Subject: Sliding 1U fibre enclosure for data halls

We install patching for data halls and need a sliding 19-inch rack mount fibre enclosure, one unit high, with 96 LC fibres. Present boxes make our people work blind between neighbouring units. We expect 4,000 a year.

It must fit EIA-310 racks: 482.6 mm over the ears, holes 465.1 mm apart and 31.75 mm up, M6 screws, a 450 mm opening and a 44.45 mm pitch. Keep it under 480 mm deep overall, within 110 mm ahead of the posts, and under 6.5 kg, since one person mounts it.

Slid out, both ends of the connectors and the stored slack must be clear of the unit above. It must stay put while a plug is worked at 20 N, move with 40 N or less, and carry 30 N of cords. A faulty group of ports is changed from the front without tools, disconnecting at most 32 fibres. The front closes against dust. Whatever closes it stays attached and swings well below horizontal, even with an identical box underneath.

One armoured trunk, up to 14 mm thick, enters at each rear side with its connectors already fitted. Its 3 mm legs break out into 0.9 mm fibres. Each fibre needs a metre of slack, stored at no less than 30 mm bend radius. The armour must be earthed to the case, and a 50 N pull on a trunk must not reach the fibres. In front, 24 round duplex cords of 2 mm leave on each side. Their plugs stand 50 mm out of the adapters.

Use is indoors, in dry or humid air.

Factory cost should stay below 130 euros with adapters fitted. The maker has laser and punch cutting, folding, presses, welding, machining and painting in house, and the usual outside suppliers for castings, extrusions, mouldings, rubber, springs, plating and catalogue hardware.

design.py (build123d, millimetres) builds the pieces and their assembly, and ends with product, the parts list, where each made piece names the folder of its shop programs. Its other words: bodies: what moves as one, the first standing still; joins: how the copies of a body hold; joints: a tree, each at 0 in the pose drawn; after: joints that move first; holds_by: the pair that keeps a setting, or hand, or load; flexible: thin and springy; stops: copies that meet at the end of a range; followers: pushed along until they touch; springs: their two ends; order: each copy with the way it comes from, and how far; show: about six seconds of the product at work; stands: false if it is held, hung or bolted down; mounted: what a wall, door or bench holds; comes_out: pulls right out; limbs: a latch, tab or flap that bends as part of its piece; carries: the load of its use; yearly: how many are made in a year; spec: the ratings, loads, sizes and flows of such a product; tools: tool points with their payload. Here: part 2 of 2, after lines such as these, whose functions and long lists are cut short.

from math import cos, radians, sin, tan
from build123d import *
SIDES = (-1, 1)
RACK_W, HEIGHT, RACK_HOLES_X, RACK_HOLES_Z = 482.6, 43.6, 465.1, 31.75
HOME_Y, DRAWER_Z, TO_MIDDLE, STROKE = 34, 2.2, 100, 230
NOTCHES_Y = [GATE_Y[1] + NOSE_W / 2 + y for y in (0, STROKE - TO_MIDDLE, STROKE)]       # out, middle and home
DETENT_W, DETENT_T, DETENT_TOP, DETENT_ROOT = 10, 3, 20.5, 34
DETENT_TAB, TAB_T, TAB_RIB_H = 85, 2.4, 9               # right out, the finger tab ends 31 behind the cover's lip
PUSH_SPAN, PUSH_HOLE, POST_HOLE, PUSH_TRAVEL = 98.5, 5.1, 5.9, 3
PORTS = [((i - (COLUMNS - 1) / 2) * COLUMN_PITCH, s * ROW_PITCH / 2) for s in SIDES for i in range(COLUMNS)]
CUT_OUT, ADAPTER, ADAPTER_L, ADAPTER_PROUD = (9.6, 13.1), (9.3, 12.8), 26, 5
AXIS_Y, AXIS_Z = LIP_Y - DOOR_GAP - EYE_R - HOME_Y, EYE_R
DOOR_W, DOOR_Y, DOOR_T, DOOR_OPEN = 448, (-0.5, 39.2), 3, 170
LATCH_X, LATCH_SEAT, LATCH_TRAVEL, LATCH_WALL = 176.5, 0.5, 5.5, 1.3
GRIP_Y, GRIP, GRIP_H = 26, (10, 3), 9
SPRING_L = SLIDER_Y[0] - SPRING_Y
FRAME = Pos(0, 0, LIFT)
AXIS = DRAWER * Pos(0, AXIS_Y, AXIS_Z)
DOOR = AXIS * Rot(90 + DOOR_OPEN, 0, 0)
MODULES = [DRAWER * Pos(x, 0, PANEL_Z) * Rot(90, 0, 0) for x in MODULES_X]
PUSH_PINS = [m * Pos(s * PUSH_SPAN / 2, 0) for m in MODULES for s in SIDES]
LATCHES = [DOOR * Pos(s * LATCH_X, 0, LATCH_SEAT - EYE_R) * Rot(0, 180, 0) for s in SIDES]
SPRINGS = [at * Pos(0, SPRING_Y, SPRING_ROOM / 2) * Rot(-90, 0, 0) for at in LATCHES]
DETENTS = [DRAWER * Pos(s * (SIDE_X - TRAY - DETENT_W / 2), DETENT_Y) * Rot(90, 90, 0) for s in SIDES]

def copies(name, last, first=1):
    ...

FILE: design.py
def on_panel(name, i):
    return copies(name, i * len(PORTS), (i - 1) * len(PORTS) + 1)


def pins(i):
    return 2 * i - 1, 2 * i


def module(i):
    return [f"Adapter panel-{i}", *[f"Push pin grommet-{k}" for k in pins(i)], *on_panel("LC adapter", i), *on_panel("Dust cap", i), *on_panel("Dust cap", i + 4)]


def point(place, *at):
    return [round(v, 3) for v in (place * Pos(*at or (0, 0, 0))).position]


def way(place, *along):
    return [round(v, 4) for v in (place * Pos(*along)).position - place.position]

def put(names, way_in=None, travel=20):
    return {"put": names, "from": way_in, "travel": travel} if way_in else {"put": names}


def from_sides(name, count, outside=True):
    """Half of the copies from the left, half from the right."""
    return [put(copies(name, (i + 1) * count // 2, i * count // 2 + 1), [s if outside else -s, 0, 0]) for i, s in enumerate(SIDES)]


def made(name, material, finish, **more):
    return {name: {"folder": name.lower().replace(" ", "_"), "material": material, "finish": finish, **more}}


def screw(name, d, pitch, start, length):
    return {"bought": name, "material": "steel", "finish": "blackened steel",
            "threads": [{"male": True, "d": d, "pitch": pitch, "from": [0, 0, -start], "to": [0, 0, -length]}]}


STEEL, BLACK, PLASTIC = "steel DC01", "#1c1c1e paint", "#1e1e20 plastic"
ABOVE, BELOW, FRONT, BEHIND = [0, 0, 1], [0, 0, -1], [0, -1, 0], [0, 1, 0]
INSIDE, OUTSIDE, HANDS = way(DOOR, 0, 0, -1), way(DOOR, 0, 0, 1), ("left", "right")
INNER, OUTER = (2, 3), (1, 4)                           # modules
HOME, OUT = -TO_MIDDLE, STROKE - TO_MIDDLE
FREE = {f"{hand} latch": LATCH_TRAVEL for hand in HANDS}
PUSH_PIN = {"bought": "nylon push pin fastener, plunger and grommet, for a 5 mm hole", "material": "PA6", "finish": PLASTIC}
PANEL_SCREW = screw("captive panel screw M3 with self-clinching retainer, knurled knob", 3, 0.5, 0, 5)
PLASTICS_SCREW = screw("thread-forming screw for plastics 3x8, undercut countersunk head, cross recess", 3, -1.3, 0.9, 8)

product = {
    "name": "1U sliding rack mount fibre enclosure",
    "yearly": 4000,
    "pieces": {
        **made("Chassis", STEEL, BLACK), **made("Cover", STEEL, BLACK), **made("Rear panel", STEEL, BLACK),
        **made("Drawer", STEEL, BLACK), **made("Post strip", STEEL, BLACK), **made("Rack ear", STEEL, BLACK),
        **made("Adapter panel", STEEL, BLACK), **made("Strain relief", STEEL, "zinc steel"),
        **made("Arm leaf", STEEL, "blackened steel"), **made("Door leaf", STEEL, "blackened steel"),
        **made("Hinge pin", "cold-heading steel C10C", "blackened steel", set=True),
        **made("Left guide", "PA6 with PTFE", PLASTIC), **made("Right guide", "PA6 with PTFE", PLASTIC), **made("Detent", "acetal (POM)", PLASTIC),
        **made("Spool", "ABS V0", PLASTIC), **made("Cord clip", "ABS V0", PLASTIC), **made("Wiper", "felt", "black felt"),
        **made("Door", "PC", "#8e4062 plastic"), **made("Latch housing", "PC", PLASTIC), **made("Latch slider", "acetal (POM)", PLASTIC),
        **made("Latch spring", "spring steel", "blackened steel"),
        "LC adapter": {"bought": "LC duplex adapter, single-mode, zirconia sleeves, snap-in for a 2 mm panel", "material": "PBT", "finish": "#1673c8 plastic", "grams": 2.5},
        "Dust cap": {"bought": "LC duplex dust cap, as supplied in both ends of the adapter", "material": "LDPE", "finish": "white plastic", "grams": 0.3},
        "Push pin grommet": {**PUSH_PIN, "flexible": True, "grams": 0.2},
        "Push pin plunger": {**PUSH_PIN, "grams": 0.3},
        "Entry grommet": {"bought": "blind rubber grommet for a 25 mm hole, slit to suit the cable", "material": "rubber", "finish": "black rubber", "grams": 2},
        "Brush strip": {"bought": "self-adhesive brush strip, nylon bristles fused into a 2 mm spine, 50 mm long", "material": "PA6", "finish": PLASTIC, "flexible": True, "grams": 3},
        "Cover screw": screw("machine screw M3x4, undercut countersunk head, cross recess", 3, 0.5, 0.9, 4),
        "Ear screw": screw("machine screw M4x5, undercut countersunk head, cross recess", 4, 0.7, 1.2, 5),
        "Thumb screw": screw("DIN 653 knurled thumb screw M4x6, slotted", 4, 0.7, 0, 6),
        "Panel screw": PANEL_SCREW, "Panel screw retainer": {**PANEL_SCREW, "threads": []},
        "Toothed washer": {"bought": "DIN 6798 A serrated washer for M4", "material": "steel", "finish": "zinc steel"},
        "Guide screw": PLASTICS_SCREW, "Detent screw": PLASTICS_SCREW,
        "Hinge screw": {"bought": "ISO7045 M3x4", "finish": "blackened steel"}, "Clip screw": {"bought": "ISO7045 M2x4"},
        "Insert": {"bought": "INSERT M3x3"}, "Rivet": {"bought": "RIVET 2x2.7"},
        "Stud": {"bought": "STUD M4x10"}, "Earth stud": {"bought": "STUD M4x16"},
        "Cover nut": {"bought": "CLINCH M3"}, "Sill nut": {"bought": "CLINCH M3"}, "Ear nut": {"bought": "CLINCH M4"}, "Rear nut": {"bought": "CLINCH M4"},
        "Washer": {"bought": "ISO7089 M4"}, "Nut": {"bought": "ISO10511 M4"}, "Earth nut": {"bought": "ISO4032 M4"},
    },
    "bodies": {
        "frame": ["Chassis-1"],
        "drawer": ["Drawer-1", "Post strip-1", "Wiper-1", *copies("Detent screw", 4), *copies("Clip screw", 4), *copies("Rivet", 4), *[c for i in OUTER for c in module(i)],
                   *[c for n in ("Detent", "Spool", "Stud", "Washer", "Nut", "Brush strip", "Cord clip", "Arm leaf", "Hinge pin") for c in copies(n, 2)]],
        "door": ["Door-1", *copies("Door leaf", 2), *copies("Insert", 4), *copies("Hinge screw", 4), *copies("Latch housing", 2), *copies("Latch spring", 2)],
        **{f"{hand} slider": [f"Latch slider-{i}"] for i, hand in enumerate(HANDS, 1)},
        **{f"module {i}": module(i) for i in INNER},
        **{f"plunger {i}": [f"Push pin plunger-{i}"] for i in range(1, 9)},
    },
    "joins": [
        ["Post strip-1", "Drawer-1", "weld"],           # spot welds along the foot
        *[[c, "Drawer-1", "glue"] for c in copies("Brush strip", 2)],
        ["Wiper-1", "Drawer-1", "glue"],                # self-adhesive
        # studs and nuts are self-clinching, and go in before the coat
        *[[f"Stud-{i}", "Drawer-1", "press"] for i in (1, 2)],
        *[[c, "Chassis-1", "press"] for c in copies("Stud", 6, 3) + copies("Earth stud", 2) + copies("Cover nut", 6) + copies("Ear nut", 8) + copies("Sill nut", 2)],
        *[[f"Rear nut-{i}", f"Strain relief-{i}", "press"] for i in (1, 2)],
        *[[c, "Rear panel-1", "press"] for c in copies("Panel screw retainer", 2)],
        *[[f"Hinge pin-{i}", f"Arm leaf-{i}", "stake"] for i in (1, 2)],
        *[[f"Latch housing-{i}", "Door-1", "weld"] for i in (1, 2)],    # ultrasonic, on a ridge under each rail that melts away
        *[[c, "Door-1", "press"] for c in copies("Insert", 4)],          # knurled and heat-set
        *[[c, "Rear panel-1", "snap"] for c in copies("Entry grommet", 2)],
        *[[f"Push pin grommet-{i + 1}", f"Adapter panel-{i // 2 + 1}", "snap"] for i in range(8)],
        # the outer modules come off as the inner ones do, but are then lifted over the cord clips
        *[[f"Push pin grommet-{k}", "Post strip-1", "snap"] for i in OUTER for k in pins(i)],
        *[[c, f"Adapter panel-{i}", "snap"] for i in range(1, 5) for c in on_panel("LC adapter", i)],
        *[[f"Dust cap-{i + 1}", f"LC adapter-{i % (4 * len(PORTS)) + 1}", "press"] for i in range(8 * len(PORTS))],
    ],

    "joints": [
        # with both detents' tabs pressed, the drawer passes its stops, until its back meets the cover's lip
        {"name": "slide", "type": "slide", "on": "frame", "moves": "drawer", "at": point(FRAME, 0, NOTCHES_Y[1], DRAWER_Z), "axis": FRONT,
         "range": [HOME, OUT], "holds_by": ["Detent-1", "Left guide-1"]},
        {"name": "swing", "type": "hinge", "on": "drawer", "moves": "door", "at": point(AXIS), "axis": [-1, 0, 0],
         "range": [0, DOOR_OPEN], "after": {"slide": HOME, **FREE}, "holds_by": "hand"},
        *[{"name": f"{hand} latch", "type": "slide", "on": "door", "moves": f"{hand} slider", "at": point(at, 0, GRIP_Y, 1), "axis": way(at, 0, -1, 0),
           "range": [0, LATCH_TRAVEL]} for hand, at in zip(HANDS, LATCHES)],
        *[{"name": f"swap {i}", "type": "slide", "on": "drawer", "moves": f"module {i}", "at": point(MODULES[i - 1]), "axis": FRONT,
           "range": [0, ADAPTER_L - AXIS_Y], "comes_out": True, "after": {f"pin {k}": PUSH_TRAVEL for k in pins(i)},
           "holds_by": [f"Push pin grommet-{2 * i}", "Post strip-1"]} for i in INNER],
        *[{"name": f"pin {k}", "type": "slide", "on": f"module {i}" if i in INNER else "drawer", "moves": f"plunger {k}", "at": point(PUSH_PINS[k - 1]),
           "axis": FRONT, "range": [0, PUSH_TRAVEL], "holds_by": [f"Push pin plunger-{k}", f"Push pin grommet-{k}"]} for i in range(1, 5) for k in pins(i)],
    ],
    "limbs": [{"name": f"{hand} detent", "of": f"Detent-{i}", "box": [[-DETENT_TAB - 1, 0, -DETENT_W], [DETENT_ROOT, HEIGHT, DETENT_W]],
               "at": point(DETENTS[i - 1], DETENT_ROOT, DETENT_TOP - DETENT_T / 2, 0), "axis": [1, 0, 0], "range": [0, 4.5]} for i, hand in enumerate(HANDS, 1)],
    "followers": [{"joint": f"{hand} detent", "between": [f"{hand} detent", f"{hand.title()} guide-1"], "toward": -1} for hand in HANDS],
    "stops": [
        {"joint": "slide", "at": HOME, "between": ["Drawer-1", "Chassis-1"]},
        {"joint": "slide", "at": OUT, "between": ["left detent", "Left guide-1"]},
        {"joint": "swing", "at": 0, "between": ["Door-1", "Arm leaf-1"]},
        {"joint": "swing", "at": DOOR_OPEN, "between": ["Door-1", "Drawer-1"]},
        *[{"joint": f"{hand} latch", "at": end, "between": [f"Latch slider-{i}", f"Latch housing-{i}"]}
          for i, hand in enumerate(HANDS, 1) for end in (0, LATCH_TRAVEL)],
    ],
    "springs": [{"copy": f"Latch spring-{i}", "from": ["door", point(at)], "to": [f"{hand} slider", point(at, 0, 0, SPRING_L)]}
                for i, (hand, at) in enumerate(zip(HANDS, SPRINGS), 1)],
    "order": [
        {"group": "drawer", "steps": [
            put(["Drawer-1"]), put(["Post strip-1"], ABOVE, 40), put(copies("Stud", 2), BELOW), put(["Wiper-1"], BELOW),
            put(copies("Spool", 2), ABOVE), put(copies("Washer", 2), ABOVE, 30), put(copies("Nut", 2), ABOVE, 30),
            *from_sides("Detent", 2, False), *from_sides("Detent screw", 4),
            *[step for i, s in enumerate(SIDES, 1) for step in (
                {"group": f"hinge {i}", "steps": [put([f"Arm leaf-{i}"]), put([f"Door leaf-{i}"], FRONT), put([f"Hinge pin-{i}"], [s, 0, 0], 30)]},
                put([f"@hinge {i}"], FRONT))],
            put(copies("Rivet", 4), ABOVE), *from_sides("Brush strip", 2, False), put(copies("Cord clip", 2), ABOVE), put(copies("Clip screw", 4), ABOVE)]},
        put(["Chassis-1"]), put(copies("Stud", 6, 3) + copies("Earth stud", 2), BELOW), put(copies("Cover nut", 6), BELOW, 10),
        *from_sides("Ear nut", 8, False), put(copies("Sill nut", 2), FRONT),
        *[step for i in (1, 2) for step in (
            {"group": f"bracket {i}", "steps": [put([f"Strain relief-{i}"]), put([f"Rear nut-{i}"], BELOW, 10)]}, put([f"@bracket {i}"], ABOVE, 50))],
        *[{"put": names, "path": [[0, 0, 16], [0, -30, 0]]}
          for names in (copies("Washer", 6, 5), copies("Nut", 6, 5), copies("Toothed washer", 2), copies("Earth nut", 2),
                        copies("Toothed washer", 4, 3), copies("Earth nut", 4, 3))],
        put(copies("Spool", 4, 3), ABOVE, 50), put(copies("Washer", 4, 3), ABOVE, 50), put(copies("Nut", 4, 3), ABOVE, 50),
        put(["Left guide-1"], [1, 0, 0]), put(["Right guide-1"], [-1, 0, 0]), *from_sides("Guide screw", 8),
        put(["@drawer"], FRONT, 290),
        *from_sides("Rack ear", 2), *from_sides("Ear screw", 6),
        *[step for i in range(1, 5) for step in (
            {"group": f"module {i}", "steps": [
                put([f"Adapter panel-{i}"]), put(on_panel("LC adapter", i), FRONT, 25), put(on_panel("Dust cap", i), FRONT),
                put(on_panel("Dust cap", i + 4), BEHIND),
                *[put([f"Push pin grommet-{k}", f"Push pin plunger-{k}"], FRONT) for k in pins(i)]]},
            put([f"@module {i}"], FRONT, 28))],
        # slider and spring are laid into the housing's open underside, and stay there loaded
        *[{"group": f"latch {i}", "steps": [put([f"Latch housing-{i}"]), put([f"Latch slider-{i}"], OUTSIDE), put([f"Latch spring-{i}"], OUTSIDE)]} for i in (1, 2)],
        {"group": "door", "steps": [put(["Door-1"]), put(copies("Insert", 4), INSIDE), put(["@latch 1"], INSIDE), put(["@latch 2"], INSIDE)]},
        put(["@door"], way(DOOR, 0, 1, 0)), put(copies("Hinge screw", 4), INSIDE),
        put(["Cover-1"], ABOVE), put(copies("Cover screw", 6), ABOVE), put(copies("Thumb screw", 2), ABOVE),
        {"group": "rear", "steps": [put(["Rear panel-1"]), *[put([f"Panel screw retainer-{i}", f"Panel screw-{i}"], BEHIND) for i in (1, 2)],
                                    put(copies("Entry grommet", 2), BEHIND)]},
        put(["@rear"], BEHIND),
    ],
    "show": [
        {"move": {"slide": OUT}, "seconds": 1},
        {"move": {"slide": HOME}, "seconds": 1.4},
        {"move": {"swing": DOOR_OPEN, **FREE}, "seconds": 1.2},
        {"move": dict.fromkeys(FREE, 0), "seconds": 0.4},
        {"move": FREE, "seconds": 0.4},
        {"move": {"swing": 0}, "seconds": 1},
        {"move": {"slide": 0, **dict.fromkeys(FREE, 0)}, "seconds": 0.8},
    ],
    "carries": [{"on": ["Drawer-1"], "newtons": 30}],
    "stands": False,
    "mounted": copies("Rack ear", 2),
    "spec": {
        "mates": [["Rack ear-1", "rack 19 1U"], ["LC adapter-1", "LC adapter"]],
        "size": [RACK_W, None, None], "grams": 5660,
        "swap": {"pull": FRONT, "grip": "Push pin plunger-3", "release": "pin 3", "tools": False},
    },
}
